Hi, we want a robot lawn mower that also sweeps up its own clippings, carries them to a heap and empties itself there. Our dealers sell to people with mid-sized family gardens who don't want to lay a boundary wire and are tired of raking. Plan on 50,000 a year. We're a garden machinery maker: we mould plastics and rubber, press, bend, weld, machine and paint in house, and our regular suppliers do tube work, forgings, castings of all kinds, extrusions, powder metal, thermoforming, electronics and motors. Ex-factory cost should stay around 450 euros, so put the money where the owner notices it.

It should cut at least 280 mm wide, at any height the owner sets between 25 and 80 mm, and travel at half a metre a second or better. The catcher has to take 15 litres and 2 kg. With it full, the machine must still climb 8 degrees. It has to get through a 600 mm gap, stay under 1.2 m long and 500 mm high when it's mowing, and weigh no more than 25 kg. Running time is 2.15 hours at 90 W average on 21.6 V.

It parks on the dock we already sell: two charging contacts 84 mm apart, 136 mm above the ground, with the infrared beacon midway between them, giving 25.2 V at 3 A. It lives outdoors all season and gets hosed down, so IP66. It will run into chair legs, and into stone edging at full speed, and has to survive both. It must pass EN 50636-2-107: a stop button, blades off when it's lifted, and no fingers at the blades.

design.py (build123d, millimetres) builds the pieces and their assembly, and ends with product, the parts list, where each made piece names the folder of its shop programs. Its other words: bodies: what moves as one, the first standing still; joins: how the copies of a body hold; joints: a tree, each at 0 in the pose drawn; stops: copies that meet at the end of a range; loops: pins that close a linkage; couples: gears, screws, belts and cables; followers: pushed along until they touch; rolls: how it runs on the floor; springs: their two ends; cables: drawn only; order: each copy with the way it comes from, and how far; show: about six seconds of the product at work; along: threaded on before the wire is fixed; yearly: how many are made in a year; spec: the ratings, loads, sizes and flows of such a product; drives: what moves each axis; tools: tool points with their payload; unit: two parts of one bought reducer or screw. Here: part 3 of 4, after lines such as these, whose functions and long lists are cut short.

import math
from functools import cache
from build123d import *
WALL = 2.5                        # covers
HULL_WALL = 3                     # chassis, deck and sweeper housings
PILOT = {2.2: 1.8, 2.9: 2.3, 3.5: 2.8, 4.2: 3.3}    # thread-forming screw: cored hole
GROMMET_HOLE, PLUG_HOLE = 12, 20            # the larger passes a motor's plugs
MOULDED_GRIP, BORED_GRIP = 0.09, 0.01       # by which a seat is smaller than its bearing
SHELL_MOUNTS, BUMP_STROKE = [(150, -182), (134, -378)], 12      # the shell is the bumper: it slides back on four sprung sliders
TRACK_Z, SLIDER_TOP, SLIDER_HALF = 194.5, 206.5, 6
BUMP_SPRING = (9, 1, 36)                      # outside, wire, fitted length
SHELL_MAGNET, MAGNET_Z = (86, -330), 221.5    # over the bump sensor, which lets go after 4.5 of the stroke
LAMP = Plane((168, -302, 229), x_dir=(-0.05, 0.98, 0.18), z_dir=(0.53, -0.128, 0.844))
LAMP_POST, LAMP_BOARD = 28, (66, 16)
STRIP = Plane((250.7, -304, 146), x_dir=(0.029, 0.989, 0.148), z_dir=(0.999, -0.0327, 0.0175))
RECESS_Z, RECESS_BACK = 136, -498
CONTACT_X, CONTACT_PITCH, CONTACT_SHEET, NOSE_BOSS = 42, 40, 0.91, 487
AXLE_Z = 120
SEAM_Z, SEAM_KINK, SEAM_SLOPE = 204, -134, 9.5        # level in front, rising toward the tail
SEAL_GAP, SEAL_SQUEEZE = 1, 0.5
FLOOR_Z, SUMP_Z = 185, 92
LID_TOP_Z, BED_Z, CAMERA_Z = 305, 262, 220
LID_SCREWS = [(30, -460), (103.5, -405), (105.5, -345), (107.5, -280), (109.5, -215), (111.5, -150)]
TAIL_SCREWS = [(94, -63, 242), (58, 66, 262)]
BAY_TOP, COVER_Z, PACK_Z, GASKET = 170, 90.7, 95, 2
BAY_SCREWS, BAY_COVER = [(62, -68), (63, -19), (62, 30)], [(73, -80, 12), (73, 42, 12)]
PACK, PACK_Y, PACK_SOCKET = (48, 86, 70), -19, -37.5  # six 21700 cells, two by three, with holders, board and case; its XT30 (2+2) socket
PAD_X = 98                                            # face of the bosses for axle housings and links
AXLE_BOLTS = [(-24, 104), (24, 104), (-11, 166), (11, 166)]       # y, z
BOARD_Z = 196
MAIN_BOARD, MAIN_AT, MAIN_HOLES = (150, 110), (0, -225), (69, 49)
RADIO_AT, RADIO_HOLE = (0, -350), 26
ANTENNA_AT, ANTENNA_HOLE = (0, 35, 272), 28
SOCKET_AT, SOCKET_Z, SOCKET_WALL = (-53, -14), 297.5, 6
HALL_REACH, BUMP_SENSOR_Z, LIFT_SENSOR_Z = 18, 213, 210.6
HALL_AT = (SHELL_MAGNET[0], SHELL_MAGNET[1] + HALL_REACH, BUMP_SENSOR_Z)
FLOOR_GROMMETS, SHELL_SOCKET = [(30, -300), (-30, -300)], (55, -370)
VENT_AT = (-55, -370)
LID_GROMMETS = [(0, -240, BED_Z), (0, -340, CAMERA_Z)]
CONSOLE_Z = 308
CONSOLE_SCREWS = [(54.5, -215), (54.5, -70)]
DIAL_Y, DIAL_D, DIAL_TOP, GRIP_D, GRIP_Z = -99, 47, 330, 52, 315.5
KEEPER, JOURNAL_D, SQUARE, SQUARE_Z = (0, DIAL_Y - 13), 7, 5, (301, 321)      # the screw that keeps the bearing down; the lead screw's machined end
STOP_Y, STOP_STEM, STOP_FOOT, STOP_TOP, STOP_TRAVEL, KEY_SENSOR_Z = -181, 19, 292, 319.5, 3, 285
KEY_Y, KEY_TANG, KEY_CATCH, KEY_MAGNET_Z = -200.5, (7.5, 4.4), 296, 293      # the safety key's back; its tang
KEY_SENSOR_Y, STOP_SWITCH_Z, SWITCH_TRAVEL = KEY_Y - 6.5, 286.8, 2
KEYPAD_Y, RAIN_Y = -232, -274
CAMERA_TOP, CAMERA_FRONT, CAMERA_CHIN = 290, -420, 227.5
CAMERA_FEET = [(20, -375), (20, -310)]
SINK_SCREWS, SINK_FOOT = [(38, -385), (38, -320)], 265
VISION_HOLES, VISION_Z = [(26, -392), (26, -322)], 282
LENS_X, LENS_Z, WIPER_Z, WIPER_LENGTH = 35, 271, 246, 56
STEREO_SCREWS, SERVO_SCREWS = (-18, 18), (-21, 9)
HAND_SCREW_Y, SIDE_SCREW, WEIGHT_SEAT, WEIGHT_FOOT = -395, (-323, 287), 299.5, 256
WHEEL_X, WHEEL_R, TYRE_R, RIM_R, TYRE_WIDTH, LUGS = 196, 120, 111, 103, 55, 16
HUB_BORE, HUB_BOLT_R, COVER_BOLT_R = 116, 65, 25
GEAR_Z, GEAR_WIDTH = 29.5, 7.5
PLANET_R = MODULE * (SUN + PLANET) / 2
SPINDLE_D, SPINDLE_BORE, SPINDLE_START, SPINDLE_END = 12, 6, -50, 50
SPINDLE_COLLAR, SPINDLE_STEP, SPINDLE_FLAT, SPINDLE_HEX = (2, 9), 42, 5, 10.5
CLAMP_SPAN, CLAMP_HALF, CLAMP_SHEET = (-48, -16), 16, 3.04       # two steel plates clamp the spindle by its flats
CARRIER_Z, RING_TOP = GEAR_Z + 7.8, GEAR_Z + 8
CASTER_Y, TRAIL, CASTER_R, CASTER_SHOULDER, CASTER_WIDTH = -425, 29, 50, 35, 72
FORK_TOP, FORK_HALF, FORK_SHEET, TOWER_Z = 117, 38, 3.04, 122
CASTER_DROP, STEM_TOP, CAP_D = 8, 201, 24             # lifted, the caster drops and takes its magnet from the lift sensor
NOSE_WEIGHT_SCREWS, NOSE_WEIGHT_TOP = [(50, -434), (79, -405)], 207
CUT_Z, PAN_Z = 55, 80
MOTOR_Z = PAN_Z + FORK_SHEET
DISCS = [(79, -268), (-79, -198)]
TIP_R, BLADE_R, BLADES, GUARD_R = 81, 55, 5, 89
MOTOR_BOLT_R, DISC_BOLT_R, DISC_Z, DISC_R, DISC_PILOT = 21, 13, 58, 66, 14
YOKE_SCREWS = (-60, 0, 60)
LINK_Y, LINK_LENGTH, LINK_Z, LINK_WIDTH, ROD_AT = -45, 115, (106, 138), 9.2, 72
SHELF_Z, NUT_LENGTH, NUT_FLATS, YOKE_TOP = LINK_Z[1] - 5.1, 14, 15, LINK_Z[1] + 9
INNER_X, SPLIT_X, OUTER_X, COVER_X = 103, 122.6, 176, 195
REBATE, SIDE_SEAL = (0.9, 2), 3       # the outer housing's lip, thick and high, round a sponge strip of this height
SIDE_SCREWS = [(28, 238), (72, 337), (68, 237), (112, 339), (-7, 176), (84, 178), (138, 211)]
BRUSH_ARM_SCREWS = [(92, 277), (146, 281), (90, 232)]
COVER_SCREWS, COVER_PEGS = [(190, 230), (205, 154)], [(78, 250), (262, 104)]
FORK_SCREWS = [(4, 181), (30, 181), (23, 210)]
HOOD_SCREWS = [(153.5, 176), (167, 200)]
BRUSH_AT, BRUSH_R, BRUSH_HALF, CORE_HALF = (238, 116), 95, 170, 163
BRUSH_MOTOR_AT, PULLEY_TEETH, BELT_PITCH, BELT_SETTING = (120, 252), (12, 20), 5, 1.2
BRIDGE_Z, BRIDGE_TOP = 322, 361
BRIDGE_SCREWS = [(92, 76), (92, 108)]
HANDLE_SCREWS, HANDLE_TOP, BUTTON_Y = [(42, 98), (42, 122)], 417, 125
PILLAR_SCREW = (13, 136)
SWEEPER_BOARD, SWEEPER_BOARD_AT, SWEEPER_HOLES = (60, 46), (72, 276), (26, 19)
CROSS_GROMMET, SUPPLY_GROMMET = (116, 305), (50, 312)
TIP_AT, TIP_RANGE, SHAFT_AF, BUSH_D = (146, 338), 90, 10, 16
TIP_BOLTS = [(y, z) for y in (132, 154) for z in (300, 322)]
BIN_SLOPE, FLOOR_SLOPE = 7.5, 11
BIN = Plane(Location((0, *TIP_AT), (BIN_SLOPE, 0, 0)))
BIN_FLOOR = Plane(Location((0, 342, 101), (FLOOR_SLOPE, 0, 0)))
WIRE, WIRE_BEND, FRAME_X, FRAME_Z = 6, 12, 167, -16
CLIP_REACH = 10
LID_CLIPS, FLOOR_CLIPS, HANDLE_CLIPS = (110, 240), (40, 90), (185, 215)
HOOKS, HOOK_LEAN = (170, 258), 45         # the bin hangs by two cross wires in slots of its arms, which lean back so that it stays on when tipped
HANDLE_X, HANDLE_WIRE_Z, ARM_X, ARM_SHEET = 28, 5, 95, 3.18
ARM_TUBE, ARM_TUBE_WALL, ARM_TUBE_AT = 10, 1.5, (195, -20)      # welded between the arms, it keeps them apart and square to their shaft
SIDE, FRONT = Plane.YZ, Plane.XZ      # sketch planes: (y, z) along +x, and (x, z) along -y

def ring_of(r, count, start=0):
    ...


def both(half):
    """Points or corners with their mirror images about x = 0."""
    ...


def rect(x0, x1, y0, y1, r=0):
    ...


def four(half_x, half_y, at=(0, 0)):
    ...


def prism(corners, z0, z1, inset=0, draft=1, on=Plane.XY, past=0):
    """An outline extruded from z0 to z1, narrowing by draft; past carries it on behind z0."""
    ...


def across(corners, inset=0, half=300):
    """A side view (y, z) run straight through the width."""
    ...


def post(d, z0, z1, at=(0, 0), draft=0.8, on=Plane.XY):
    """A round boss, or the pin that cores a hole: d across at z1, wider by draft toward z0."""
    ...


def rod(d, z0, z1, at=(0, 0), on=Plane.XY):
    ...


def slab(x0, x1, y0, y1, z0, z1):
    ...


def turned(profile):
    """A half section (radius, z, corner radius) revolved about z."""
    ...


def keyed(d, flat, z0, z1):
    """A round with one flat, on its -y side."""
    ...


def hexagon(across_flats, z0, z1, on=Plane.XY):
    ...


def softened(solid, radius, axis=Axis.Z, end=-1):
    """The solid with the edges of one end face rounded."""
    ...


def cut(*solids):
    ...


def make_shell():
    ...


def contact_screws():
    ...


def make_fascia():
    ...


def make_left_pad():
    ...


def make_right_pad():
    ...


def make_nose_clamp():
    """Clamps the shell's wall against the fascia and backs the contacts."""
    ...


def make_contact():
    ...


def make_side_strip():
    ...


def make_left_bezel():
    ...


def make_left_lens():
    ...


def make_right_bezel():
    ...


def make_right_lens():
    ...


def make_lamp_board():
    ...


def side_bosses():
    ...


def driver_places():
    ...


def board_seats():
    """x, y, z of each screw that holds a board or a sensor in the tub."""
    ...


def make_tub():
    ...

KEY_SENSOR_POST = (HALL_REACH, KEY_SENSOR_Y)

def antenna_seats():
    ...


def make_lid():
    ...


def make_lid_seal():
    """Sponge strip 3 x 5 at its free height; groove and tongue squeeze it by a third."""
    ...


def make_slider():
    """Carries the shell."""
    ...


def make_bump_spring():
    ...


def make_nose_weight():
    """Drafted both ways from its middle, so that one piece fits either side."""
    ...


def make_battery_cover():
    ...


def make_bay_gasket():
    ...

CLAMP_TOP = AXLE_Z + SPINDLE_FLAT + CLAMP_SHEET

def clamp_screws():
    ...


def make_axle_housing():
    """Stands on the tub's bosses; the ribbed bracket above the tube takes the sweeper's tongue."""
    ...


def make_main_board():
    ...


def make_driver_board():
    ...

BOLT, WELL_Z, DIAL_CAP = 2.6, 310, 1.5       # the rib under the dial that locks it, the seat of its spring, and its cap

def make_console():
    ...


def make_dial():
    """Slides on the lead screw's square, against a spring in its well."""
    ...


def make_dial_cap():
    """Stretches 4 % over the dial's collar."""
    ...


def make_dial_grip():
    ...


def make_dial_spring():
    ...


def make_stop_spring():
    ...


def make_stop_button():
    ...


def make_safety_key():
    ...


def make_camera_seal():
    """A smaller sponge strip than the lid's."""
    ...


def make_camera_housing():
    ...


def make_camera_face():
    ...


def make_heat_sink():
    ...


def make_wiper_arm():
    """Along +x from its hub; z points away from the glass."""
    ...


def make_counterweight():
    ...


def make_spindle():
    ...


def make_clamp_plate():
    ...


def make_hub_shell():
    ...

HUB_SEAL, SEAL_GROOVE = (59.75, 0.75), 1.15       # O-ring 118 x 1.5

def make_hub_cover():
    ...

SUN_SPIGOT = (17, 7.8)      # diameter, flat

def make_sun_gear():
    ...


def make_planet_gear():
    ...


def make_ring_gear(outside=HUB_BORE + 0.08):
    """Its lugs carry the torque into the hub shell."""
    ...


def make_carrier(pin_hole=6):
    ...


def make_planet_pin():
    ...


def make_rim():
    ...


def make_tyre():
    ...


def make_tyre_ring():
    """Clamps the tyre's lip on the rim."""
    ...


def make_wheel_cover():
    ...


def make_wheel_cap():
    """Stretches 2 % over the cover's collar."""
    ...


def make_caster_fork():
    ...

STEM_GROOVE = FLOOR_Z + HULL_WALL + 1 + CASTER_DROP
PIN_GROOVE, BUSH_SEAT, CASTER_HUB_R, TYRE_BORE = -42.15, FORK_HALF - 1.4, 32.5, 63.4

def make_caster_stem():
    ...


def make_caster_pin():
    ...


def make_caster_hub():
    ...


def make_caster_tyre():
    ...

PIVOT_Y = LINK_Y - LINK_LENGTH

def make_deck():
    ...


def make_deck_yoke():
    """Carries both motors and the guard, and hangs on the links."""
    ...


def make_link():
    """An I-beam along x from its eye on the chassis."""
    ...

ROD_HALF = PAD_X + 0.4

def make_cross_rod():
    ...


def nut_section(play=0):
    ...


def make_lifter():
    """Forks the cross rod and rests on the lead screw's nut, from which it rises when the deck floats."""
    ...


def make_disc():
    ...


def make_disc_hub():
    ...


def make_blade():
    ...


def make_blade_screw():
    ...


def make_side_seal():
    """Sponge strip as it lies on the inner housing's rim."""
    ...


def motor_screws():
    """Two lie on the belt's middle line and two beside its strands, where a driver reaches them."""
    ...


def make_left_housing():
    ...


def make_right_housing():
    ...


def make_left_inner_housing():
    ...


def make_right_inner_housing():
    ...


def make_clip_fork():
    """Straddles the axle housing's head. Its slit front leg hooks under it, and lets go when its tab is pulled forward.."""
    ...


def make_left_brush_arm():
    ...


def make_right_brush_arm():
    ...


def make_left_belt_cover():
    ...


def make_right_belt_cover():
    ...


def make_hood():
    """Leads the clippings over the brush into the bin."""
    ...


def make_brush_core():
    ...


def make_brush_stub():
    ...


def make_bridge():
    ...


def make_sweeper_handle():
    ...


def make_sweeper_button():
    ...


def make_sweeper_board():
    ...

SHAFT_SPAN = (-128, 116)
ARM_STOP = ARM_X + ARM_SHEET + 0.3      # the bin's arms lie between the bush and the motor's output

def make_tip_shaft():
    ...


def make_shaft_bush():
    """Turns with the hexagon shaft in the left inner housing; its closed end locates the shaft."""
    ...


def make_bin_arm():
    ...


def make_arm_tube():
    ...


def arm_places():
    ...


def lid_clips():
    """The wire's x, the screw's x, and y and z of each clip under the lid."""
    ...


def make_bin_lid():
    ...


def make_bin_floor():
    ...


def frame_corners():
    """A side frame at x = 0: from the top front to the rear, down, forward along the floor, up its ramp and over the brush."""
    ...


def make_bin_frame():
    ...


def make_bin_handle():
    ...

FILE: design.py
BAG = Plane(frame_corners()[2], x_dir=(1, 0, 0), z_dir=frame_corners()[1] - frame_corners()[2])      # z runs up the rear wires
BAG_CLIP, BAG_CLIP_LENGTH = WIRE / 2 + 1.2, 28       # the mesh is sewn to clips that snap onto the frames
BAG_SHEET, BAG_BEND = 1, BAG_CLIP
BAG_SIDE = [(10, -1.95), (10, 236), (-8, 236), *[tuple(BAG.to_local_coords(frame_corners()[k]))[1:] for k in (0, 6, 5, 4, 3)], (-12, 2), (-4, -1.95)]      # y, z in BAG's frame


def bag_clips(side):
    """Along a frame: z runs with the wire, x points outward."""
    corners = [p + Vector(side * FRAME_X, 0, 0) for p in frame_corners()]
    shares = {0: (0.12, 0.36, 0.54, 0.9), 1: (0.25, 0.78), 3: (0.5,), 4: (0.5,), 5: (0.27, 0.73), 6: (0.5,)}
    return [Plane(a + (b - a) * t, x_dir=(side, 0, 0), z_dir=b - a).location for k, run in shares.items() for a, b in [(corners[k], corners[(k + 1) % len(corners)])] for t in run]


@cache
def make_cross_wire():
    with BuildPart() as wire:
        Cylinder(WIRE / 2, 2 * FRAME_X - WIRE)
    return wire.part


def cross_wire_ends():
    """Where the cross wires meet a side frame."""
    _, b, c, *_ = frame_corners()
    return [*[BIN.from_local_coords((0, v, FRAME_Z)) for v in HOOKS], c + (b - c) * 0.09, c + (b - c) * 0.5]


@cache
def make_bag():
    """One strip of mesh round both sides and the back; its holes are left out."""
    plan = [(-FRAME_X - BAG_BEND, -400), (FRAME_X + BAG_BEND, -400), (FRAME_X + BAG_BEND, BAG_BEND, BAG_BEND), (-FRAME_X - BAG_BEND, BAG_BEND, BAG_BEND)]
    with BuildPart() as bag:
        add(prism(plan, -60, 260, -BAG_SHEET, 0) & across(BAG_SIDE))
        cut(prism(plan, -70, 270, 0, 0))
    return bag.part


# ---------------------------------------------------------------- standard parts
TAPPING_HEADS = {2.2: (4.2, 1.8), 2.9: (5.5, 2.4), 3.5: (6.6, 2.9), 4.2: (8, 3.5)}
BEARINGS = {6000: (10, 26, 8, 15.1), 6001: (12, 28, 8, 17.1), 607: (7, 19, 6, 10.6), 6801: (12, 21, 5, 14.9)}      # bore, outside, width, inner ring


def unit(*solids, less=()):
    with BuildPart() as bought:
        add(list(solids))
        if less:
            cut(*less)
    return bought.part


@cache
def sleeve(outside, bore, z0, z1):
    return unit(rod(outside, z0, z1), less=[rod(bore, z0 - 1, z1 + 1)])


@cache
def tapping_screw(d, length):
    across_head, high = TAPPING_HEADS[d]
    r = across_head / 2
    body = turned([(0, -length), (d / 10, -length), (d / 2, 0.8 * d - length), (d / 2, 0), (r, 0), (r, high * 0.55), (r * 0.68, high), (0, high)])
    return unit(body, less=[slab(-r / 2, r / 2, -0.3, 0.3, high / 2, 5), slab(-0.3, 0.3, -r / 2, r / 2, high / 2, 5)])


@cache
def cap_screw(d, length):
    head, key = {4: (7, 3), 5: (8.5, 4), 6: (10, 5)}[d]
    return unit(rod(d, -length, 0), rod(head, 0, d), less=[hexagon(key, d * 0.45, d)])


@cache
def button_screw(d, length):
    r, high = 0.95 * d, 0.55 * d
    return unit(rod(d, -length, 0), turned([(0, 0), (r, 0), (r, 0.15 * high), (0.9 * r, 0.4 * high), (0.41 * r, high), (0, high)]), less=[hexagon(d / 2 + 0.5, high * 0.4, high)])


@cache
def pan_screw(length):
    return unit(rod(3, -length, 0), turned([(0, 0), (2.8, 0), (2.8, 1.1), (1.6, 2.4), (0, 2.4)]))


@cache
def shoulder_screw():
    """ISO 7379, 8 x 10, M6."""
    return unit(rod(13, 0, 5.5), rod(7.98, -10, 0), rod(6, -21, -10), less=[hexagon(4, 2, 6)])


@cache
def thumb_screw(d, length, knob, high):
    return unit(rod(d, -length, 0), softened(rod(knob, 0, high), 1), less=[rod(1.4, -1, high + 1, p) for p in ring_of(knob / 2 + 0.2, 16)])


@cache
def nut(d, across_flats, high):
    return unit(hexagon(across_flats, 0, high), less=[rod(d, -1, high + 1)])


@cache
def lock_nut(d):
    """ISO 10511, with its nylon ring."""
    across_flats, high, whole = {4: (7, 3.2, 5), 5: (8, 4.7, 6.2), 6: (10, 5.2, 7), 8: (13, 6.8, 9.2), 10: (16, 8.4, 11.4)}[d]
    return unit(hexagon(across_flats, 0, high), turned([(0, high), (0.47 * across_flats, high), (0.4 * across_flats, whole), (0, whole)]), less=[rod(d, -1, 12)])


@cache
def e_clip(groove):
    outside, thick = {6: (12, 0.7), 7: (14, 0.9), 8: (16, 1)}[groove]
    return unit(rod(outside, 0, thick), less=[rod(groove, -1, 2), slab(0, outside, -0.42 * groove, 0.42 * groove, -1, 2)])


def insert(d, length):
    return sleeve(d + 1, d, -length, 0)


def inner_ring(size):
    bore, _, width, ring = BEARINGS[size]
    return sleeve(ring, bore, 0, width)


def outer_ring(size):
    _, outside, width, ring = BEARINGS[size]
    return sleeve(outside, ring + 0.2, 0, width)


@cache
def grommet(wall, hole=GROMMET_HOLE):
    """For a wall that lies under z = 0."""
    return unit(rod(hole + 4, 0, 1.5), rod(hole, -wall, 0), rod(hole + 1.2, -wall - 2, -wall), less=[rod(8, -9, 9)])


@cache
def saddle_clip():
    """Half saddle that pinches a 6 mm wire, which lies toward +x."""
    r, loop = WIRE / 2, (CLIP_REACH, WIRE / 2)
    hoop = rod(WIRE + 2, -5, 5, loop, FRONT) & slab(0, 20, -5, 5, r, 10)
    return unit(slab(-5, CLIP_REACH - r, -5, 5, 0, 1), slab(CLIP_REACH - r - 1, CLIP_REACH - r, -5, 5, 0, r), hoop, slab(CLIP_REACH + r, CLIP_REACH + r + 1, -5, 5, 1, r),
                less=[rod(WIRE - 0.08, -6, 6, loop, FRONT), rod(4.3, -1, 2)])


@cache
def bag_clip():
    """A slit tube, open toward -x."""
    half = BAG_CLIP_LENGTH / 2
    return unit(rod(2 * BAG_CLIP, -half, half), less=[rod(WIRE - 0.08, -half - 1, half + 1), slab(-9, 0, -2.6, 2.6, -half - 1, half + 1)])

# ---------------------------------------------------------------- bought units
@cache
def stator():
    coils = [slab(20, 31, -4.4, 4.4, 5, 25).rotate(Axis.Z, a) for a in range(0, 360, 30)]
    return unit(rod(70, 9, 21), *coils, less=[rod(SPINDLE_D - 0.03, 0, 30), rod(30, 16, 30), *[rod(3, 0, 30, p) for p in ring_of(34, 12, 15)]])


@cache
def rotor():
    bore = (BEARINGS[6801][1] - BORED_GRIP) / 2
    return unit(turned([(35.5, 8), (40, 8), (40, 29), (8.48, 29), (8.48, 26.5), (bore, 26.5), (bore, 16.5), (13, 16.5), (13, 26.5), (35.5, 26.5)]), slab(-4, 4, -9, -SUN_SPIGOT[1], 27, 29))


@cache
def cutting_motor():
    return unit(softened(rod(56, 0, 58), 3), rod(18.8, -3, 0), less=[rod(8.1, -4, 50.1), *[rod(4, -1, 9, p) for p in ring_of(MOTOR_BOLT_R, 3, 90)]])


@cache
def cutting_shaft():
    return unit(keyed(8, 3.5, 64 - MOTOR_Z, -6.9), rod(8, -6.9, 50), less=[rod(4, -20, -10)])


@cache
def lead_screw():
    """Above its thread it has a ground journal for bearing and seal, and a square for the dial."""
    groove, half = SEAT_Z + BEARINGS[607][2], SQUARE / 2
    return unit(rod(10, 86, SEAT_Z), rod(JOURNAL_D, SEAT_Z, SQUARE_Z[0]), prism(rect(-half, half, -half, half, 0.5), *SQUARE_Z, 0, 0),
                less=[rod(9, groove, groove + 0.75) - rod(6, 180, 200), rod(3, SQUARE_Z[1] - 9, 330)])


@cache
def lead_nut():
    return unit(prism(nut_section(), -NUT_LENGTH, 0, 0, 0), less=[rod(10.1, -20, 1)])


@cache
def battery_pack():
    return unit(prism(rect(-PACK[0] / 2, PACK[0] / 2, -PACK[1] / 2, PACK[1] / 2, 5), 0, PACK[2], 0, 0), less=[slab(-7.78, 7.78, PACK_SOCKET - 2.58, PACK_SOCKET + 2.58, PACK[2] - 5, PACK[2])])


@cache
def pack_plug():
    return unit(slab(-7.8, 7.8, -2.6, 2.6, -5, 8))


def module(size, holes, d, *parts):
    """A bought circuit board with what stands on it."""
    return unit(prism(rect(*size, 1), 0, 1.6, 0, 0), *parts, less=[rod(d, -1, 2, p) for p in holes])


@cache
def hall_module():
    return module((-4, 4, -HALL_REACH - 4, 4), [(0, 0)], 3.2, slab(-2, 2, -HALL_REACH - 1.5, -HALL_REACH + 1.5, 1.6, 3.2))


@cache
def radio_module():
    return module((-20, 20, -30, 30), [(0, -RADIO_HOLE), (0, RADIO_HOLE)], 3.2, slab(-16, 16, -19, 19, 1.6, 6))


@cache
def antenna():
    return module((-33, 33, -33, 33), four(ANTENNA_HOLE, ANTENNA_HOLE), 3.2, slab(-20, 20, -20, 20, 1.6, 9))


@cache
def vision_computer():
    return module((-32, 32, -396, -318), both(VISION_HOLES), 3.2, slab(-9, 9, -383, -365, 1.6, 6.1), slab(-14, 14, -352, -328, -4, 0))


@cache
def stereo_module():
    return module((-44, 44, -9, 9), [(x, 0) for x in STEREO_SCREWS], 2.6, *[post(13, 1.6, 12.2, (x, 0)) for x in (-LENS_X, LENS_X)])


@cache
def sky_camera():
    return unit(prism(rect(-7, 7, -7, 7, 1), -8, 0, 0, 0), softened(rod(11.9, 0, 4.5), 1.4))


@cache
def servo_case():
    """Its tabs lie under z = 0, its output on the z axis."""
    return unit(slab(-17.5, 5.5, -6, 6, -18, 4), slab(-23.5, 11.5, -6, 6, -2, 0), rod(11.5, 4, 5.8), less=[rod(5.1, 0, 7), *[rod(2.6, -3, 1, (x, 0)) for x in SERVO_SCREWS]])


@cache
def servo_output():
    return unit(rod(5, 0.1, 10.4), keyed(5, 2, 10.4, 13.5), less=[rod(PILOT[2.2], 7.5, 14)])


@cache
def wiper_blade():
    return unit(slab(14.05, WIPER_LENGTH - 3.05, -0.9, 0.9, -0.9, 1.2))


@cache
def camera_glass():
    return unit(prism(rect(-47.4, 47.4, -15.4, 15.4, 5), 0, 2, 0, 0))


@cache
def keypad():
    return unit(prism(rect(-40, 40, -20, 20, 4), 0, 1, 0, 0), *[prism(rect(x - 7, x + 7, -2, 13, 3), 1, 1.8, 0, 20) for x in (-27, -9, 9, 27)])


@cache
def rain_sensor():
    return unit(prism(rect(-8.9, 8.9, -3.9, 3.9, 2), -6, 0, 0, 0), prism(rect(-12, 12, -7, 7, 3), 0, 1, 0, 0), *[softened(rod(3.5, 1, 4, (x, 0)), 1) for x in (-4, 4)])


@cache
def dock_receiver():
    return unit(prism(rect(-15.5, 15.5, -9, 9, 2), 0, CONTACT_SHEET, 0, 0), prism(rect(-13.9, 13.9, -6.9, 6.9, 2), CONTACT_SHEET, 3.4, 0, 0))


@cache
def socket():
    return unit(rod(16, -14, 9), rod(20, 0, 2), less=[rod(12, 2, 10)])


@cache
def plug():
    outlet = Plane((0, 0, 43), z_dir=(-1, 0, 0))
    return unit(rod(21, 2.5, 17), softened(rod(17, 17, 52), 2), post(8, 0, 26, draft=3, on=outlet), *[rod(15 - k, 11 + 4 * k, 13.5 + 4 * k, on=outlet) for k in range(4)],
                less=[rod(16, 2, 9)])


@cache
def straight_plug():
    return unit(rod(21, 2.5, 17), post(12, 17, 40, draft=5), less=[rod(16, 2, 9)])


@cache
def flanged_bush(bore=8, length=6):
    return unit(rod(bore + 2.04, -length, 0), rod(bore + 7, 0, 1), less=[rod(bore + 0.1, -length - 1, 2)])


@cache
def stem_cap():
    high = STEM_TOP + 4 - FLOOR_Z - HULL_WALL
    return unit(rod(CAP_D + 2.4, 0, high + 1.5), less=[rod(CAP_D - 0.6, -1, high)])


@cache
def wire_bush():
    return unit(rod(5.1, -5.1, 0), rod(6.4, 0, 1), less=[rod(4.2, -6, 2)])


@cache
def vent():
    return unit(rod(GROMMET_HOLE, -9, 0), softened(rod(17, 0, 5), 1.5))


@cache
def switch_body():
    return unit(rod(12, -16, 0), rod(15, 0, 1), less=[rod(6.1, -6 - SWITCH_TRAVEL, 2)])


@cache
def brush_motor():
    return unit(rod(37, -26, 0), rod(35, -64, -26), rod(12, 0, 6), less=[rod(6.1, -15.1, 7), *[rod(3, -6, 1, p) for p in motor_screws()]])


@cache
def brush_motor_shaft():
    return unit(rod(6, -15, 7), keyed(6, 2.5, 7, 18.3))


def pulley_r(count):
    """Outside radius of an HTD 5M pulley."""
    return count * BELT_PITCH / math.pi / 2 - 0.57


@cache
def pulley(count, bore, flat, flange):
    r = pulley_r(count)
    toothed = rod(2 * r, 0.5, 10.5).cut(*[rod(3.2, 0, 11, p) for p in ring_of(r - 0.5, count)])
    return unit(toothed, *[rod(2 * (r + flange), z, z + 0.5) for z in (0, 10.5) if flange], less=[keyed(bore, flat, -1, 12)])


@cache
def belt():
    """Its teeth are left out."""
    with BuildPart() as loop:
        for more, mode in ((1.7, Mode.ADD), (0, Mode.SUBTRACT)):
            (a, b), (r, s) = (Vector(*BRUSH_MOTOR_AT), Vector(*BRUSH_AT)), (pulley_r(n) + more for n in PULLEY_TEETH)
            way = (b - a).normalized()
            turn = math.degrees(math.acos((r - s) / (b - a).length))
            u, v = way.rotate(Axis.Z, turn), way.rotate(Axis.Z, -turn)
            line = Wire([Edge.make_three_point_arc(a + u * r, a - way * r, a + v * r), Edge.make_line(a + v * r, b + v * s),
                         Edge.make_three_point_arc(b + v * s, b + way * s, b + u * s), Edge.make_line(b + u * s, a + u * r)])
            add(Solid.extrude(Face(line), (0, 0, 8.8)), mode=mode)
    return loop.part


@cache
def bristle_strip():
    """A steel back with nylon tufts, along z; the tufts point toward +x."""
    tufts = []
    for k in range(-16, 17):
        root, tip = k * (CORE_HALF - 4) / 16, k * (BRUSH_HALF - 4) / 16
        tufts += [(19, root - 3), (BRUSH_R, tip - 4), (BRUSH_R, tip + 4), (19, root + 3)]
    return unit(slab(8.55, 14.95, -2.35, 2.35, -CORE_HALF, CORE_HALF), prism([(14, 1 - CORE_HALF), *tufts, (14, CORE_HALF - 1)], -1.5, 1.5, 0, 0, FRONT))


@cache
def tip_motor():
    """In SIDE's frame; it lies against the right inner housing."""
    y, z = TIP_AT
    face = -INNER_X - HULL_WALL
    return unit(prism(rect(y - 21, y + 15, z - 44, z + 16, 8), face, face - 36, 0, 0), rod(35, -234, 43 - z, (y - 3, face - 18), FRONT),
                less=[rod(BUSH_D + 0.1, face + 1, face - 24.6, TIP_AT), *[rod(4, face + 1, face - 9, p) for p in TIP_BOLTS]])


@cache
def tip_output():
    return unit(rod(BUSH_D, -ARM_STOP, SHAFT_SPAN[0] - 2), less=[hexagon(SHAFT_AF + 0.05, -ARM_X, SHAFT_SPAN[0] - 0.1)])


# ---------------------------------------------------------------- places of the pieces that come more than once
def on(plane, point, z, way=1, turn=0):
    """A place over a point of the plane, its axis along or against the plane's."""
    return plane.location * Pos(point[0], point[1], z) * Rot(0, 0, turn) * Rot(90 - 90 * way, 0, 0)


def each(plane, points, z, way=1):
    return [on(plane, p, z, way) for p in points]


def opposite(place):
    p = Plane(place)
    return Plane((-p.origin.X, p.origin.Y, p.origin.Z), x_dir=(p.x_dir.X, -p.x_dir.Y, -p.x_dir.Z), z_dir=(-p.z_dir.X, p.z_dir.Y, p.z_dir.Z)).location


def sides(*places):
    """The left side's places, then the right side's."""
    return [*places, *map(opposite, places)]


def inside(frames, *places):
    return [frame * place for frame in frames for place in places]


TOP, HERE, HALF_TURN = Plane.XY, Location(), Rot(0, 0, 180)
WHEELS = [half * on(SIDE, (0, AXLE_Z), WHEEL_X) for half in (HERE, HALF_TURN)]
CASTER = Pos(0, CASTER_Y, 0)
CASTER_AXLE = on(SIDE, (CASTER_Y + TRAIL, CASTER_R), 0)
DIAL = Pos(0, DIAL_Y, 0)
SEAT_Z = FLOOR_Z + HULL_WALL + 1
PACKS = each(TOP, both([(PACK[0] / 2 + 1, PACK_Y)]), PACK_Z)
SEALED = {      # where a screw passes a sealed wall, its head lies on a seal washer
    "Console": [*each(TOP, both(CONSOLE_SCREWS), BED_Z - WALL, -1), *each(TOP, both(CAMERA_FEET), CAMERA_Z - WALL, -1)],
    "Tail": [on(TOP, p, p[2] - 3, -1) for p in both(TAIL_SCREWS)], "Sink": each(TOP, both(SINK_SCREWS), SINK_FOOT - 3, -1),
    "Housing": sides(*each(SIDE, SIDE_SCREWS, 143, -1))}
CUTTERS = [Pos(x, y, 0) for x, y in DISCS]
BLADE_PLACES = inside(CUTTERS, *[Rot(0, 0, 360 * k / BLADES) * Pos(BLADE_R, 0, CUT_Z) for k in range(BLADES)])
WIPER = on(FRONT, (0, WIPER_Z), -CAMERA_FRONT + 4.5)
SERVO = on(FRONT, (0, WIPER_Z), -CAMERA_FRONT - 6)
BRUSH = on(SIDE, BRUSH_AT, 0)
BRUSH_MOTOR = on(SIDE, BRUSH_MOTOR_AT, OUTER_X - HULL_WALL)
PULLEY_X = OUTER_X + 4.3
TIP_CLOCK = Rot(0, 0, BIN_SLOPE)
SOCKET = Pos(*SOCKET_AT, SOCKET_Z)
BUTTON, STOP_SWITCH, HARNESS = Pos(0, BUTTON_Y, HANDLE_TOP), Pos(0, STOP_Y, STOP_SWITCH_Z), on(TOP, SHELL_SOCKET, FLOOR_Z, -1)
LID_CLIP_PLACES = [on(BIN, (x, v), z, -1, 0 if wire > x else 180) for wire, x, v, z in lid_clips()]
FLOOR_CLIP_PLACES = [on(BIN_FLOOR, (way * (FRAME_X - CLIP_REACH), v), WALL, 1, 90 - 90 * way) for way in (1, -1) for v in FLOOR_CLIPS]
SWEEPER_BOARD_PLACE = on(SIDE, SWEEPER_BOARD_AT, -114, -1)

AT = {
    **dict.fromkeys(["Spindle", "Stator", "Rotor", "Sun gear", "Carrier", "Hub shell", "Hub cover", "Rim", "Tyre", "Tyre ring", "Wheel cover", "Wheel cap"], WHEELS),
    "Ring gear": inside(WHEELS, on(TOP, (0, 0), GEAR_Z + RING_TOP, -1)),
    "Hub seal": inside(WHEELS, Pos(0, 0, 3 - SEAL_GROOVE / 2)),
    "Clamp plate": inside(WHEELS, *each(FRONT, [(0, 0)], SPINDLE_FLAT), *each(FRONT, [(0, 0)], -SPINDLE_FLAT - CLAMP_SHEET)),
    "Clamp insert": inside([HERE, HALF_TURN], *each(TOP, clamp_screws(), CLAMP_TOP, -1)),
    "Clamp screw": inside([HERE, HALF_TURN], *each(TOP, clamp_screws(), 2 * AXLE_Z - CLAMP_TOP, -1)),
    **dict.fromkeys(["Planet gear", "Planet pin"], inside(WHEELS, *each(TOP, ring_of(PLANET_R, 3), 0))),
    **dict.fromkeys(["Rotor bearing inner", "Rotor bearing outer"], inside(WHEELS, Pos(0, 0, 16.5), Pos(0, 0, 21.5))),
    **dict.fromkeys(["Cover bearing inner", "Cover bearing outer"], inside(WHEELS, Pos(0, 0, -6))),
    **dict.fromkeys(["Hub bearing inner", "Hub bearing outer"], inside(WHEELS, Pos(0, 0, 42))),
    "Wire bush": inside(WHEELS, *[on(FRONT, (0, sum(SPINDLE_COLLAR) / 2), 8 * way, way) for way in (1, -1)]),
    "Lip seal": inside(WHEELS, Pos(0, 0, -11)),
    "Rim screw": inside(WHEELS, *each(TOP, ring_of(HUB_BOLT_R, 6), -3, -1)),
    "Wheel cover screw": inside(WHEELS, *each(TOP, ring_of(COVER_BOLT_R, 3), 51.5)),
    "Axle housing": [HERE, HALF_TURN],
    "Axle screw": sides(*each(SIDE, AXLE_BOLTS, PAD_X + 4)),
    "Side insert": sides(*each(SIDE, side_bosses(), PAD_X)),
    "Tub grommet": [*each(TOP, FLOOR_GROMMETS, FLOOR_Z + HULL_WALL), *sides(on(SIDE, (0, AXLE_Z), 87.5))],
    "Stem bush": inside([CASTER], on(TOP, (0, 0), TOWER_Z, -1), Pos(0, 0, FLOOR_Z + HULL_WALL)),
    "Caster bush": inside([CASTER_AXLE], *[on(TOP, (0, 0), way * BUSH_SEAT, way) for way in (1, -1)]),
    "Nose weight": [Pos(0, 0, (FLOOR_Z + HULL_WALL + NOSE_WEIGHT_TOP) / 2) * turn for turn in (HERE, Rot(0, 180, 0))],
    "Nose weight washer": each(TOP, both(NOSE_WEIGHT_SCREWS), NOSE_WEIGHT_TOP),
    "Nose weight screw": each(TOP, both(NOSE_WEIGHT_SCREWS), NOSE_WEIGHT_TOP + 1.2),
    "Battery pack": PACKS,
    "Pack plug": inside(PACKS, Pos(0, PACK_SOCKET, PACK[2])),
    "Pack pad": inside(PACKS, Pos(0, 4, BAY_TOP - PACK_Z)),
    "Bay insert": each(TOP, both(BAY_SCREWS), SUMP_Z, -1),
    "Bay screw": each(TOP, both(BAY_SCREWS), COVER_Z - WALL, -1),
    "Driver board": driver_places(),
    "Bump sensor": [Pos(*p) for p in both([HALL_AT])],
    "Hall sensor": [on(TOP, KEY_SENSOR_POST, KEY_SENSOR_Z, 1, -90)],
    "Lift sensor": [on(TOP, (HALL_REACH, CASTER_Y), LIFT_SENSOR_Z, -1, 90)],
    "Board screw": [Pos(x, y, z + 1.6) for x, y, z in board_seats()],
    "Key sensor screw": [on(TOP, KEY_SENSOR_POST, KEY_SENSOR_Z + 1.6)],
    "Antenna screw": each(TOP, antenna_seats(), ANTENNA_AT[2] - 1.6, -1),
    "Lid grommet": [Pos(*p) for p in LID_GROMMETS],
    "Lid screw": each(TOP, both(LID_SCREWS), SEAM_Z + SEAL_GAP + 3),
    **{f"{name} washer": places for name, places in SEALED.items()},
    **{f"{name} screw": inside(places, Pos(0, 0, 1)) for name, places in SEALED.items()},
    "Keeper screw": [on(TOP, KEEPER, SEAT_Z + 6.8)],
    "Dial screw": [DIAL * Pos(0, 0, SQUARE_Z[1] + 1)],
    "Stop washer": each(TOP, both([(STOP_STEM, STOP_Y)]), STOP_FOOT - 0.8),
    "Stop screw": each(TOP, both([(STOP_STEM, STOP_Y)]), STOP_FOOT - 0.8, -1),
    "Magnet": [*each(TOP, both([SHELL_MAGNET]), MAGNET_Z), CASTER * Pos(0, 0, STEM_TOP), on(FRONT, (0, KEY_MAGNET_Z), KEY_TANG[1] - 3 - KEY_Y)],
    "Camera screw": [*each(FRONT, [(x, LENS_Z) for x in STEREO_SCREWS], -CAMERA_FRONT - 10.6, -1), *each(FRONT, [(x, WIPER_Z) for x in SERVO_SCREWS], -CAMERA_FRONT - 8, -1)],
    "Wiper screw": [WIPER * Pos(0, 0, 4.5)],
    "Vision screw": each(TOP, both(VISION_HOLES), VISION_Z - 1.6, -1),
    "Hand screw": [Pos(0, HAND_SCREW_Y, 315)],
    "Side thumb screw": sides(on(SIDE, SIDE_SCREW, 68)),
    "Side strip": sides(STRIP.location),
    "Lamp board": sides(on(LAMP, (0, 0), -9.1)),
    "Lamp screw": sides(*each(LAMP, both([(LAMP_POST, 0)]), -9.1, -1)),
    "Contact": each(FRONT, both([(CONTACT_X, RECESS_Z)]), -RECESS_BACK - WALL - CONTACT_SHEET),
    "Nose screw": each(FRONT, contact_screws(), NOSE_BOSS - WALL, -1),
    "Slider": each(TOP, both(SHELL_MOUNTS), 0),
    "Bump spring": [on(FRONT, (x, TRACK_Z + BUMP_SPRING[0] / 2), -y - SLIDER_HALF, -1) for x, y in both(SHELL_MOUNTS)],
    "Mount washer": each(TOP, both(SHELL_MOUNTS), TRACK_Z - 3.3, -1),
    "Mount screw": each(TOP, both(SHELL_MOUNTS), TRACK_Z - 4.5, -1),
    **dict.fromkeys(["Cutting motor", "Cutting shaft"], inside(CUTTERS, Pos(0, 0, MOTOR_Z))),
    **dict.fromkeys(["Disc", "Disc hub"], CUTTERS),
    "Blade": BLADE_PLACES,
    "Blade screw": inside(BLADE_PLACES, on(TOP, (0, 0), 0, -1)),
    "Blade insert": inside(BLADE_PLACES, on(TOP, (0, 0), 1.2, -1)),
    "Motor screw": inside(CUTTERS, *each(TOP, ring_of(MOTOR_BOLT_R, 3, 90), PAN_Z - HULL_WALL, -1)),
    "Hub screw": inside(CUTTERS, on(TOP, (0, 0), DISC_Z + WALL, -1)),
    "Disc screw": inside(CUTTERS, *each(TOP, ring_of(DISC_BOLT_R, 3), DISC_Z, -1)),
    "Yoke screw": each(TOP, [(x, PIVOT_Y) for x in YOKE_SCREWS], PAN_Z - HULL_WALL, -1),
    "Yoke nut": each(TOP, [(x, PIVOT_Y) for x in YOKE_SCREWS], MOTOR_Z),
    "Pivot nut": sides(*each(SIDE, [(PIVOT_Y, z) for z in LINK_Z], PAD_X - FORK_SHEET, -1)),
    "Link": [on(SIDE, (LINK_Y, z), way * (ROD_HALF + LINK_WIDTH / 2), 1, 180) for way in (1, -1) for z in LINK_Z],
    "Chassis pivot": sides(*each(SIDE, [(LINK_Y, z) for z in LINK_Z], PAD_X + 10)),
    "Deck pivot": sides(*each(SIDE, [(PIVOT_Y, z) for z in LINK_Z], PAD_X + 10)),
    "Rod screw": sides(on(SIDE, (LINK_Y - ROD_AT, LINK_Z[1]), ROD_HALF + LINK_WIDTH)),
    "Clip fork": [SIDE.offset(OUTER_X).location, SIDE.offset(-OUTER_X - 4).location],
    "Side seal": [Pos(side * (SPLIT_X + REBATE[1] / 2) - SIDE_SEAL / 2, 0, 0) for side in (1, -1)],
    "Fork screw": sides(*each(SIDE, FORK_SCREWS, OUTER_X + 4)),
    "Brush arm screw": sides(*each(SIDE, BRUSH_ARM_SCREWS, OUTER_X + 3)),
    "Hood screw": sides(*each(SIDE, HOOD_SCREWS, OUTER_X + 3)),
    "Belt cover screw": sides(*each(SIDE, COVER_SCREWS, OUTER_X, -1)),
    **dict.fromkeys(["Brush bearing inner", "Brush bearing outer"], sides(BRUSH * Pos(0, 0, CORE_HALF + 3))),
    "Brush stub": sides(BRUSH * Pos(0, 0, CORE_HALF)),
    "Bristle strip": [BRUSH * Rot(0, 0, a) for a in range(0, 360, 90)],
    "Brush motor screw": inside([BRUSH_MOTOR], *each(TOP, motor_screws(), HULL_WALL + 3)),
    "Tip motor screw": each(SIDE, TIP_BOLTS, -INNER_X),
    "Sweeper board screw": inside([SWEEPER_BOARD_PLACE], *each(TOP, four(*SWEEPER_HOLES), 1.6)),
    "Sweeper grommet": [*sides(on(SIDE, CROSS_GROMMET, INNER_X, -1)), on(SIDE, SUPPLY_GROMMET, -INNER_X)],
    "Bridge screw": each(TOP, both(BRIDGE_SCREWS), BRIDGE_Z - 3, -1),
    "Pillar screw": each(TOP, both([PILLAR_SCREW]), BRIDGE_TOP - HULL_WALL, -1),
    "Handle screw": each(TOP, both(HANDLE_SCREWS), BRIDGE_TOP + 3),
    "Bin arm": [on(BIN, (x, 0), 0) for x in arm_places()],
    "Bag clip": [*bag_clips(1), *bag_clips(-1)],
    "Bin frame": [Pos(FRAME_X, 0, 0), Pos(-FRAME_X, 0, 0)],
    "Cross wire": [on(SIDE, (p.Y, p.Z), 0) for p in cross_wire_ends()],
    "Lid clip": LID_CLIP_PLACES,
    "Lid clip screw": inside(LID_CLIP_PLACES, Pos(0, 0, 1)),
    "Floor clip": FLOOR_CLIP_PLACES,
    "Floor screw": inside(FLOOR_CLIP_PLACES, on(TOP, (0, 0), -WALL, -1)),
    "Floor nut": inside(FLOOR_CLIP_PLACES, Pos(0, 0, 1)),
}

if __name__ == "__main__":
    assembly = Compound(children=[
        HERE * make_tub(),  # Tub-1
        HERE * make_lid(),  # Lid-1
        HERE * make_lid_seal(),  # Lid seal-1
        HERE * make_battery_cover(),  # Battery cover-1
        Pos(0, 0, (COVER_Z + SUMP_Z - GASKET) / 2) * make_bay_gasket(),  # Bay gasket-1
        *[at * insert(4, 8) for at in AT["Bay insert"]],  # Bay insert
        *[at * cap_screw(4, 12) for at in AT["Bay screw"]],  # Bay screw
        *[at * battery_pack() for at in AT["Battery pack"]],  # Battery pack
        *[at * pack_plug() for at in AT["Pack plug"]],  # Pack plug
        *[at * unit(slab(-20, 20, -30, 30, -7, 0)) for at in AT["Pack pad"]],  # Pack pad
        *[at * insert(6, 10) for at in AT["Side insert"]],  # Side insert
        *[at * grommet(HULL_WALL, PLUG_HOLE) for at in AT["Tub grommet"]],  # Tub grommet
        *[at * grommet(WALL) for at in AT["Lid grommet"]],  # Lid grommet
        Pos(*VENT_AT, FLOOR_Z + HULL_WALL) * vent(),  # Vent-1
        Pos(*VENT_AT, FLOOR_Z - 4) * nut(12, 15, 4),  # Vent nut-1
        *[at * tapping_screw(3.5, 13) for at in AT["Lid screw"]],  # Lid screw
        *[at * sleeve(7.2, 3.5, 0, 1) for at in AT["Tail washer"]],  # Tail washer
        *[at * tapping_screw(3.5, 13) for at in AT["Tail screw"]],  # Tail screw
        Pos(*MAIN_AT, BOARD_Z) * make_main_board(),  # Main board-1
        *[at * make_driver_board() for at in AT["Driver board"]],  # Driver board
        Pos(*RADIO_AT, BOARD_Z) * radio_module(),  # Radio-1
        *[at * hall_module() for at in AT["Bump sensor"]],  # Bump sensor
        *[at * hall_module() for at in AT["Hall sensor"]],  # Hall sensor
        *[at * hall_module() for at in AT["Lift sensor"]],  # Lift sensor
        *[at * tapping_screw(2.9, 9.5) for at in AT["Board screw"]],  # Board screw
        *[at * tapping_screw(2.9, 9.5) for at in AT["Key sensor screw"]],  # Key sensor screw
        STOP_SWITCH * switch_body(),  # Stop switch-1
        STOP_SWITCH * unit(rod(6, -6, 8)),  # Stop plunger-1
        STOP_SWITCH * Pos(0, 0, -WALL - 2) * nut(12, 14, 2),  # Stop nut-1
        Pos(*ANTENNA_AT) * Pos(0, 0, -1.6) * antenna(),  # Antenna-1
        *[at * tapping_screw(2.9, 9.5) for at in AT["Antenna screw"]],  # Antenna screw
        SOCKET * socket(),  # Socket-1
        SOCKET * Pos(0, 0, -SOCKET_WALL - 3) * nut(16, 19, 3),  # Socket nut-1
        SOCKET * plug(),  # Plug-1
        HARNESS * socket(),  # Shell socket-1
        HARNESS * Pos(0, 0, -HULL_WALL - 3) * nut(16, 19, 3),  # Shell socket nut-1
        HARNESS * straight_plug(),  # Shell plug-1
        *[at * make_nose_weight() for at in AT["Nose weight"]],  # Nose weight
        *[at * sleeve(15, 5.3, 0, 1.2) for at in AT["Nose weight washer"]],  # Nose weight washer
        *[at * tapping_screw(4.2, 16) for at in AT["Nose weight screw"]],  # Nose weight screw
        HERE * make_shell(),  # Shell-1
        HERE * make_fascia(),  # Fascia-1
        HERE * make_left_pad(),  # Left pad-1
        HERE * make_right_pad(),  # Right pad-1
        HERE * make_nose_clamp(),  # Nose clamp-1
        *[at * make_contact() for at in AT["Contact"]],  # Contact
        on(FRONT, (0, RECESS_Z), -RECESS_BACK - WALL - CONTACT_SHEET) * dock_receiver(),  # Dock receiver-1
        *[at * tapping_screw(3.5, 9.5) for at in AT["Nose screw"]],  # Nose screw
        *[at * make_side_strip() for at in AT["Side strip"]],  # Side strip
        LAMP.location * make_left_bezel(),  # Left bezel-1
        opposite(LAMP.location) * make_right_bezel(),  # Right bezel-1
        LAMP.location * make_left_lens(),  # Left lens-1
        opposite(LAMP.location) * make_right_lens(),  # Right lens-1
        *[at * make_lamp_board() for at in AT["Lamp board"]],  # Lamp board
        *[at * tapping_screw(2.2, 6.5) for at in AT["Lamp screw"]],  # Lamp screw
        *[at * unit(rod(6, 0, 3)) for at in AT["Magnet"]],  # Magnet
        *[at * make_slider() for at in AT["Slider"]],  # Slider
        *[at * make_bump_spring() for at in AT["Bump spring"]],  # Bump spring
        *[at * sleeve(15, 5.3, 0, 1.2) for at in AT["Mount washer"]],  # Mount washer
        *[at * tapping_screw(4.2, 32) for at in AT["Mount screw"]],  # Mount screw
        HERE * make_console(),  # Console-1
        *[at * sleeve(7.2, 3.5, 0, 1) for at in AT["Console washer"]],  # Console washer
        *[at * tapping_screw(3.5, 13) for at in AT["Console screw"]],  # Console screw
        Pos(0, KEYPAD_Y, CONSOLE_Z) * keypad(),  # Keypad-1
        Pos(0, RAIN_Y, CONSOLE_Z) * rain_sensor(),  # Rain sensor-1
        HERE * make_stop_button(),  # Stop button-1
        Pos(0, STOP_Y, CONSOLE_Z - 4) * make_stop_spring(),  # Stop spring-1
        *[at * sleeve(9, 4.3, 0, 0.8) for at in AT["Stop washer"]],  # Stop washer
        *[at * tapping_screw(3.5, 9.5) for at in AT["Stop screw"]],  # Stop screw
        HERE * make_safety_key(),  # Safety key-1
        DIAL * make_dial(),  # Dial-1
        DIAL * make_dial_cap(),  # Dial cap-1
        DIAL * make_dial_grip(),  # Dial grip-1
        DIAL * Pos(0, 0, WELL_Z) * make_dial_spring(),  # Dial spring-1
        DIAL * Pos(0, 0, SQUARE_Z[1]) * sleeve(12, 3.2, 0, 1),  # Dial washer-1
        *[at * pan_screw(8) for at in AT["Dial screw"]],  # Dial screw
        DIAL * lead_screw(),  # Lead screw-1
        DIAL * Pos(0, 0, SHELF_Z - 3) * lead_nut(),  # Lead nut-1
        DIAL * Pos(0, 0, SEAT_Z + 6.02) * e_clip(6),  # Lead screw clip-1
        DIAL * Pos(0, 0, SEAT_Z) * inner_ring(607),  # Lead bearing inner-1
        DIAL * Pos(0, 0, SEAT_Z) * outer_ring(607),  # Lead bearing outer-1
        on(TOP, KEEPER, SEAT_Z + 6) * sleeve(9, 3.2, 0, 0.8),  # Keeper washer-1
        *[at * tapping_screw(2.9, 6.5) for at in AT["Keeper screw"]],  # Keeper screw
        DIAL * Pos(0, 0, BED_Z) * sleeve(16.25, JOURNAL_D - 0.6, 0, 7),  # Lead screw seal-1
        DIAL * make_lifter(),  # Lifter-1
        HERE * make_camera_housing(),  # Camera housing-1
        HERE * make_camera_face(),  # Camera face-1
        on(FRONT, (0, LENS_Z), -CAMERA_FRONT + 2) * camera_glass(),  # Camera glass-1
        on(FRONT, (0, LENS_Z), -CAMERA_FRONT - 10.6) * stereo_module(),  # Stereo module-1
        *[at * tapping_screw(2.2, 6.5) for at in AT["Camera screw"]],  # Camera screw
        SERVO * servo_case(),  # Servo-1
        SERVO * servo_output(),  # Servo output-1
        SERVO * Pos(0, 0, 6.6) * unit(Solid.make_torus(3, 0.5)),  # Wiper seal-1
        WIPER * make_wiper_arm(),  # Wiper arm-1
        WIPER * wiper_blade(),  # Wiper blade-1
        *[at * tapping_screw(2.2, 6.5) for at in AT["Wiper screw"]],  # Wiper screw
        HERE * make_camera_seal(),  # Camera seal-1
        HERE * make_heat_sink(),  # Heat sink-1
        *[at * sleeve(7.2, 3.5, 0, 1) for at in AT["Sink washer"]],  # Sink washer
        Pos(0, 0, VISION_Z - 1.6) * vision_computer(),  # Vision computer-1
        *[at * tapping_screw(2.9, 9.5) for at in AT["Vision screw"]],  # Vision screw
        Pos(0, -344, 308) * sky_camera(),  # Sky camera-1
        *[at * tapping_screw(3.5, 13) for at in AT["Sink screw"]],  # Sink screw
        HERE * make_counterweight(),  # Counterweight-1
        *[at * thumb_screw(5, 25, 14, 10) for at in AT["Hand screw"]],  # Hand screw
        *[at * thumb_screw(4, 16, 12, 6) for at in AT["Side thumb screw"]],  # Side thumb screw
        *[at * make_axle_housing() for at in AT["Axle housing"]],  # Axle housing
        *[at * cap_screw(6, 14) for at in AT["Axle screw"]],  # Axle screw
        *[at * make_spindle() for at in AT["Spindle"]],  # Spindle
        *[at * wire_bush() for at in AT["Wire bush"]],  # Wire bush
        *[at * make_clamp_plate() for at in AT["Clamp plate"]],  # Clamp plate
        *[at * insert(5, 10) for at in AT["Clamp insert"]],  # Clamp insert
        *[at * cap_screw(5, 25) for at in AT["Clamp screw"]],  # Clamp screw
        *[at * stator() for at in AT["Stator"]],  # Stator
        *[at * rotor() for at in AT["Rotor"]],  # Rotor
        *[at * inner_ring(6801) for at in AT["Rotor bearing inner"]],  # Rotor bearing inner
        *[at * outer_ring(6801) for at in AT["Rotor bearing outer"]],  # Rotor bearing outer
        *[at * make_sun_gear() for at in AT["Sun gear"]],  # Sun gear
        *[at * make_planet_gear() for at in AT["Planet gear"]],  # Planet gear
        *[at * make_planet_pin() for at in AT["Planet pin"]],  # Planet pin

        *[at * make_carrier() for at in AT["Carrier"]],  # Carrier
        *[at * make_ring_gear() for at in AT["Ring gear"]],  # Ring gear
        *[at * make_hub_shell() for at in AT["Hub shell"]],  # Hub shell
        *[at * inner_ring(6000) for at in AT["Hub bearing inner"]],  # Hub bearing inner
        *[at * outer_ring(6000) for at in AT["Hub bearing outer"]],  # Hub bearing outer
        *[at * make_hub_cover() for at in AT["Hub cover"]],  # Hub cover
        *[at * inner_ring(6001) for at in AT["Cover bearing inner"]],  # Cover bearing inner
        *[at * outer_ring(6001) for at in AT["Cover bearing outer"]],  # Cover bearing outer
        *[at * unit(Solid.make_torus(*HUB_SEAL)) for at in AT["Hub seal"]],  # Hub seal
        *[at * sleeve(22.25, SPINDLE_D - 0.6, 0, 4) for at in AT["Lip seal"]],  # Lip seal
        *[at * make_rim() for at in AT["Rim"]],  # Rim
        *[at * cap_screw(4, 14) for at in AT["Rim screw"]],  # Rim screw
        *[at * make_tyre() for at in AT["Tyre"]],  # Tyre
        *[at * make_tyre_ring() for at in AT["Tyre ring"]],  # Tyre ring
        *[at * make_wheel_cover() for at in AT["Wheel cover"]],  # Wheel cover
        *[at * button_screw(4, 8) for at in AT["Wheel cover screw"]],  # Wheel cover screw
        *[at * make_wheel_cap() for at in AT["Wheel cap"]],  # Wheel cap
        CASTER * make_caster_stem(),  # Caster stem-1
        *[at * flanged_bush(10, 9) for at in AT["Stem bush"]],  # Stem bush
        CASTER * Pos(0, 0, FLOOR_Z + HULL_WALL) * stem_cap(),  # Stem cap-1
        CASTER * Pos(0, 0, STEM_GROOVE + 0.02) * e_clip(8),  # Stem clip-1
        CASTER * make_caster_fork(),  # Caster fork-1
        CASTER * on(TOP, (0, 0), FORK_TOP - FORK_SHEET, -1) * lock_nut(8),  # Fork nut-1
        CASTER_AXLE * make_caster_pin(),  # Caster pin-1
        CASTER_AXLE * Pos(0, 0, PIN_GROOVE + 0.02) * e_clip(7),  # Pin clip-1
        CASTER_AXLE * make_caster_hub(),  # Caster hub-1
        *[at * flanged_bush() for at in AT["Caster bush"]],  # Caster bush
        CASTER_AXLE * make_caster_tyre(),  # Caster tyre-1
        HERE * make_deck(),  # Deck-1
        HERE * make_deck_yoke(),  # Deck yoke-1
        *[at * button_screw(5, 14) for at in AT["Yoke screw"]],  # Yoke screw
        *[at * lock_nut(5) for at in AT["Yoke nut"]],  # Yoke nut
        *[at * make_link() for at in AT["Link"]],  # Link
        *[at * shoulder_screw() for at in AT["Chassis pivot"]],  # Chassis pivot
        *[at * shoulder_screw() for at in AT["Deck pivot"]],  # Deck pivot
        *[at * lock_nut(6) for at in AT["Pivot nut"]],  # Pivot nut
        on(SIDE, (LINK_Y - ROD_AT, LINK_Z[1]), 0) * make_cross_rod(),  # Cross rod-1
        *[at * cap_screw(5, 20) for at in AT["Rod screw"]],  # Rod screw
        *[at * cutting_motor() for at in AT["Cutting motor"]],  # Cutting motor
        *[at * cutting_shaft() for at in AT["Cutting shaft"]],  # Cutting shaft
        *[at * button_screw(4, 12) for at in AT["Motor screw"]],  # Motor screw
        *[at * make_disc_hub() for at in AT["Disc hub"]],  # Disc hub
        *[at * cap_screw(4, 10) for at in AT["Hub screw"]],  # Hub screw
        *[at * make_disc() for at in AT["Disc"]],  # Disc
        *[at * tapping_screw(3.5, 13) for at in AT["Disc screw"]],  # Disc screw
        *[at * insert(4, 6) for at in AT["Blade insert"]],  # Blade insert
        *[at * make_blade() for at in AT["Blade"]],  # Blade
        *[at * make_blade_screw() for at in AT["Blade screw"]],  # Blade screw
        HERE * make_left_housing(),  # Left housing-1
        HERE * make_right_housing(),  # Right housing-1
        HERE * make_left_inner_housing(),  # Left inner housing-1
        HERE * make_right_inner_housing(),  # Right inner housing-1
        *[at * make_side_seal() for at in AT["Side seal"]],  # Side seal
        *[at * sleeve(7.2, 3.5, 0, 1) for at in AT["Housing washer"]],  # Housing washer
        *[at * tapping_screw(3.5, 16) for at in AT["Housing screw"]],  # Housing screw
        *[at * make_clip_fork() for at in AT["Clip fork"]],  # Clip fork
        *[at * tapping_screw(3.5, 16) for at in AT["Fork screw"]],  # Fork screw
        *[at * grommet(HULL_WALL) for at in AT["Sweeper grommet"]],  # Sweeper grommet
        HERE * make_left_brush_arm(),  # Left brush arm-1
        HERE * make_right_brush_arm(),  # Right brush arm-1
        *[at * tapping_screw(3.5, 13) for at in AT["Brush arm screw"]],  # Brush arm screw
        HERE * make_left_belt_cover(),  # Left belt cover-1
        HERE * make_right_belt_cover(),  # Right belt cover-1
        *[at * tapping_screw(3.5, 13) for at in AT["Belt cover screw"]],  # Belt cover screw
        HERE * make_hood(),  # Hood-1
        *[at * tapping_screw(3.5, 13) for at in AT["Hood screw"]],  # Hood screw
        BRUSH * make_brush_core(),  # Brush core-1
        *[at * make_brush_stub() for at in AT["Brush stub"]],  # Brush stub
        *[at * bristle_strip() for at in AT["Bristle strip"]],  # Bristle strip
        *[at * inner_ring(6000) for at in AT["Brush bearing inner"]],  # Brush bearing inner
        *[at * outer_ring(6000) for at in AT["Brush bearing outer"]],  # Brush bearing outer
        BRUSH_MOTOR * brush_motor(),  # Brush motor-1
        BRUSH_MOTOR * brush_motor_shaft(),  # Brush motor shaft-1
        *[at * pan_screw(10) for at in AT["Brush motor screw"]],  # Brush motor screw
        on(SIDE, BRUSH_MOTOR_AT, PULLEY_X) * pulley(PULLEY_TEETH[0], 5.98, 2.49, 2),  # Motor pulley-1
        on(SIDE, BRUSH_AT, PULLEY_X) * pulley(PULLEY_TEETH[1], 9.95, 5, 0),  # Brush pulley-1
        SIDE.offset(PULLEY_X + 1.1).location * belt(),  # Belt-1
        SWEEPER_BOARD_PLACE * make_sweeper_board(),  # Sweeper board-1
        *[at * tapping_screw(2.9, 9.5) for at in AT["Sweeper board screw"]],  # Sweeper board screw
        SIDE.location * tip_motor(),  # Tip motor-1
        on(SIDE, TIP_AT, 0) * TIP_CLOCK * tip_output(),  # Tip output-1
        *[at * button_screw(4, 10) for at in AT["Tip motor screw"]],  # Tip motor screw
        on(SIDE, TIP_AT, 0) * TIP_CLOCK * make_tip_shaft(),  # Tip shaft-1
        on(SIDE, TIP_AT, 0) * TIP_CLOCK * make_shaft_bush(),  # Shaft bush-1
        HERE * make_bridge(),  # Bridge-1
        *[at * tapping_screw(4.2, 32) for at in AT["Bridge screw"]],  # Bridge screw
        HERE * make_sweeper_handle(),  # Sweeper handle-1
        *[at * tapping_screw(4.2, 16) for at in AT["Handle screw"]],  # Handle screw
        *[at * tapping_screw(4.2, 32) for at in AT["Pillar screw"]],  # Pillar screw
        BUTTON * switch_body(),  # Switch-1
        BUTTON * unit(rod(6, -6, 8)),  # Switch plunger-1
        BUTTON * Pos(0, 0, -5) * nut(12, 14, 2),  # Switch nut-1
        BUTTON * Pos(0, 0, 3) * make_sweeper_button(),  # Sweeper button-1
        *[at * make_bin_arm() for at in AT["Bin arm"]],  # Bin arm
        BIN.location * on(SIDE, ARM_TUBE_AT, 0) * make_arm_tube(),  # Arm tube-1
        BIN.location * make_bin_lid(),  # Bin lid-1
        HERE * make_bin_handle(),  # Bin handle-1
        *[at * make_bin_frame() for at in AT["Bin frame"]],  # Bin frame
        *[at * make_cross_wire() for at in AT["Cross wire"]],  # Cross wire
        *[at * saddle_clip() for at in AT["Lid clip"]],  # Lid clip
        *[at * tapping_screw(3.5, 9.5) for at in AT["Lid clip screw"]],  # Lid clip screw
        BAG.location * make_bag(),  # Bag-1
        *[at * bag_clip() for at in AT["Bag clip"]],  # Bag clip
        BIN_FLOOR.location * make_bin_floor(),  # Bin floor-1
        *[at * saddle_clip() for at in AT["Floor clip"]],  # Floor clip
        *[at * button_screw(4, 10) for at in AT["Floor screw"]],  # Floor screw
        *[at * lock_nut(4) for at in AT["Floor nut"]],  # Floor nut
    ])


# ---------------------------------------------------------------- product
WHITE, BLACK, GREY, YELLOW = "white plastic", "#1b1b1d plastic", "#3a3b3d plastic", "#e3c81e plastic"
STEEL, RUBBER = "zinc steel", "black rubber"
MADE = [      # material, finish, pieces
    ("ASA", WHITE, ["Shell", "Lid", "Tyre ring"]),
    ("ASA", YELLOW, ["Side strip", "Sweeper button"]),
    ("ASA", "#c9202b plastic", ["Stop button"]),
    ("ASA", "#55585b plastic", ["Left bezel", "Right bezel"]),
    ("ASA", BLACK, ["Wheel cover"]),
    ("TPU", BLACK, ["Wheel cap"]),
    ("acetal (POM)", "#c9cbcd plastic", ["Dial"]),
    ("TPU", "#c9cbcd plastic", ["Dial cap"]),
    ("PC", "#17752f plastic", ["Left lens", "Right lens"]),
    ("PC-ABS", "#28282a plastic", ["Fascia"]),
    ("PBT-GF30", BLACK, ["Tub", "Battery cover"]),
    ("PC-ABS", BLACK, ["Nose clamp", "Console", "Safety key", "Camera housing", "Camera face", "Left housing", "Right housing",
                       "Left inner housing", "Right inner housing", "Left belt cover", "Right belt cover", "Bridge"]),
    ("PP", BLACK, ["Caster hub"]),
    ("PP-GF30", BLACK, ["Deck", "Hood", "Bin floor"]),
    ("ASA", GREY, ["Bin lid"]),
    ("PA6-GF30", BLACK, ["Axle housing", "Rim", "Link", "Disc", "Left brush arm", "Right brush arm", "Sweeper handle"]),
    ("acetal (POM)", BLACK, ["Planet gear", "Lifter", "Wiper arm", "Clip fork", "Shaft bush", "Slider"]),
    ("TPU", "#2c2c2e plastic", ["Left pad", "Right pad"]),
    ("TPE", "#2c2c2e plastic", ["Dial grip"]),
    ("rubber NR", RUBBER, ["Tyre", "Caster tyre"]),
    ("foam", "#333333 foam", ["Bay gasket"]),      # closed-cell EPDM with an adhesive back
    ("fabric", "#2a2a2b fabric", ["Bag"]),
    ("aluminium A380", "aluminium", ["Hub shell", "Hub cover"]),
    ("aluminium A380", "black paint", ["Heat sink"]),
    ("aluminium 6063-T6", "aluminium", ["Brush core"]),
    ("cast iron", "#3a3b3d paint", ["Counterweight", "Nose weight"]),
    ("zinc", "zinc", ["Disc hub"]),
    ("sintered steel", "steel", ["Sun gear", "Ring gear", "Carrier"]),
    ("steel C45", STEEL, ["Spindle", "Clamp plate", "Tip shaft", "Cross rod"]),
    ("bolt steel 23MnB4", STEEL, ["Caster stem", "Caster pin", "Brush stub", "Blade screw"]),
    ("bolt steel 23MnB4", "steel", ["Planet pin"]),
    ("steel DC01", "black paint", ["Deck yoke"]),
    ("structural steel S355", "black paint", ["Caster fork"]),
    ("aluminium 5052-H32", "black paint", ["Bin arm", "Arm tube", "Bin frame", "Cross wire"]),
    ("mild steel S235", "black paint", ["Bin handle"]),
    ("stainless steel 420", "stainless steel", ["Blade"]),
    ("stainless steel 304", "stainless steel", ["Stop spring", "Dial spring", "Bump spring"]),
    ("phosphor bronze", "nickel", ["Contact"]),
    ("FR4", "green", ["Main board", "Driver board", "Lamp board", "Sweeper board"]),
]
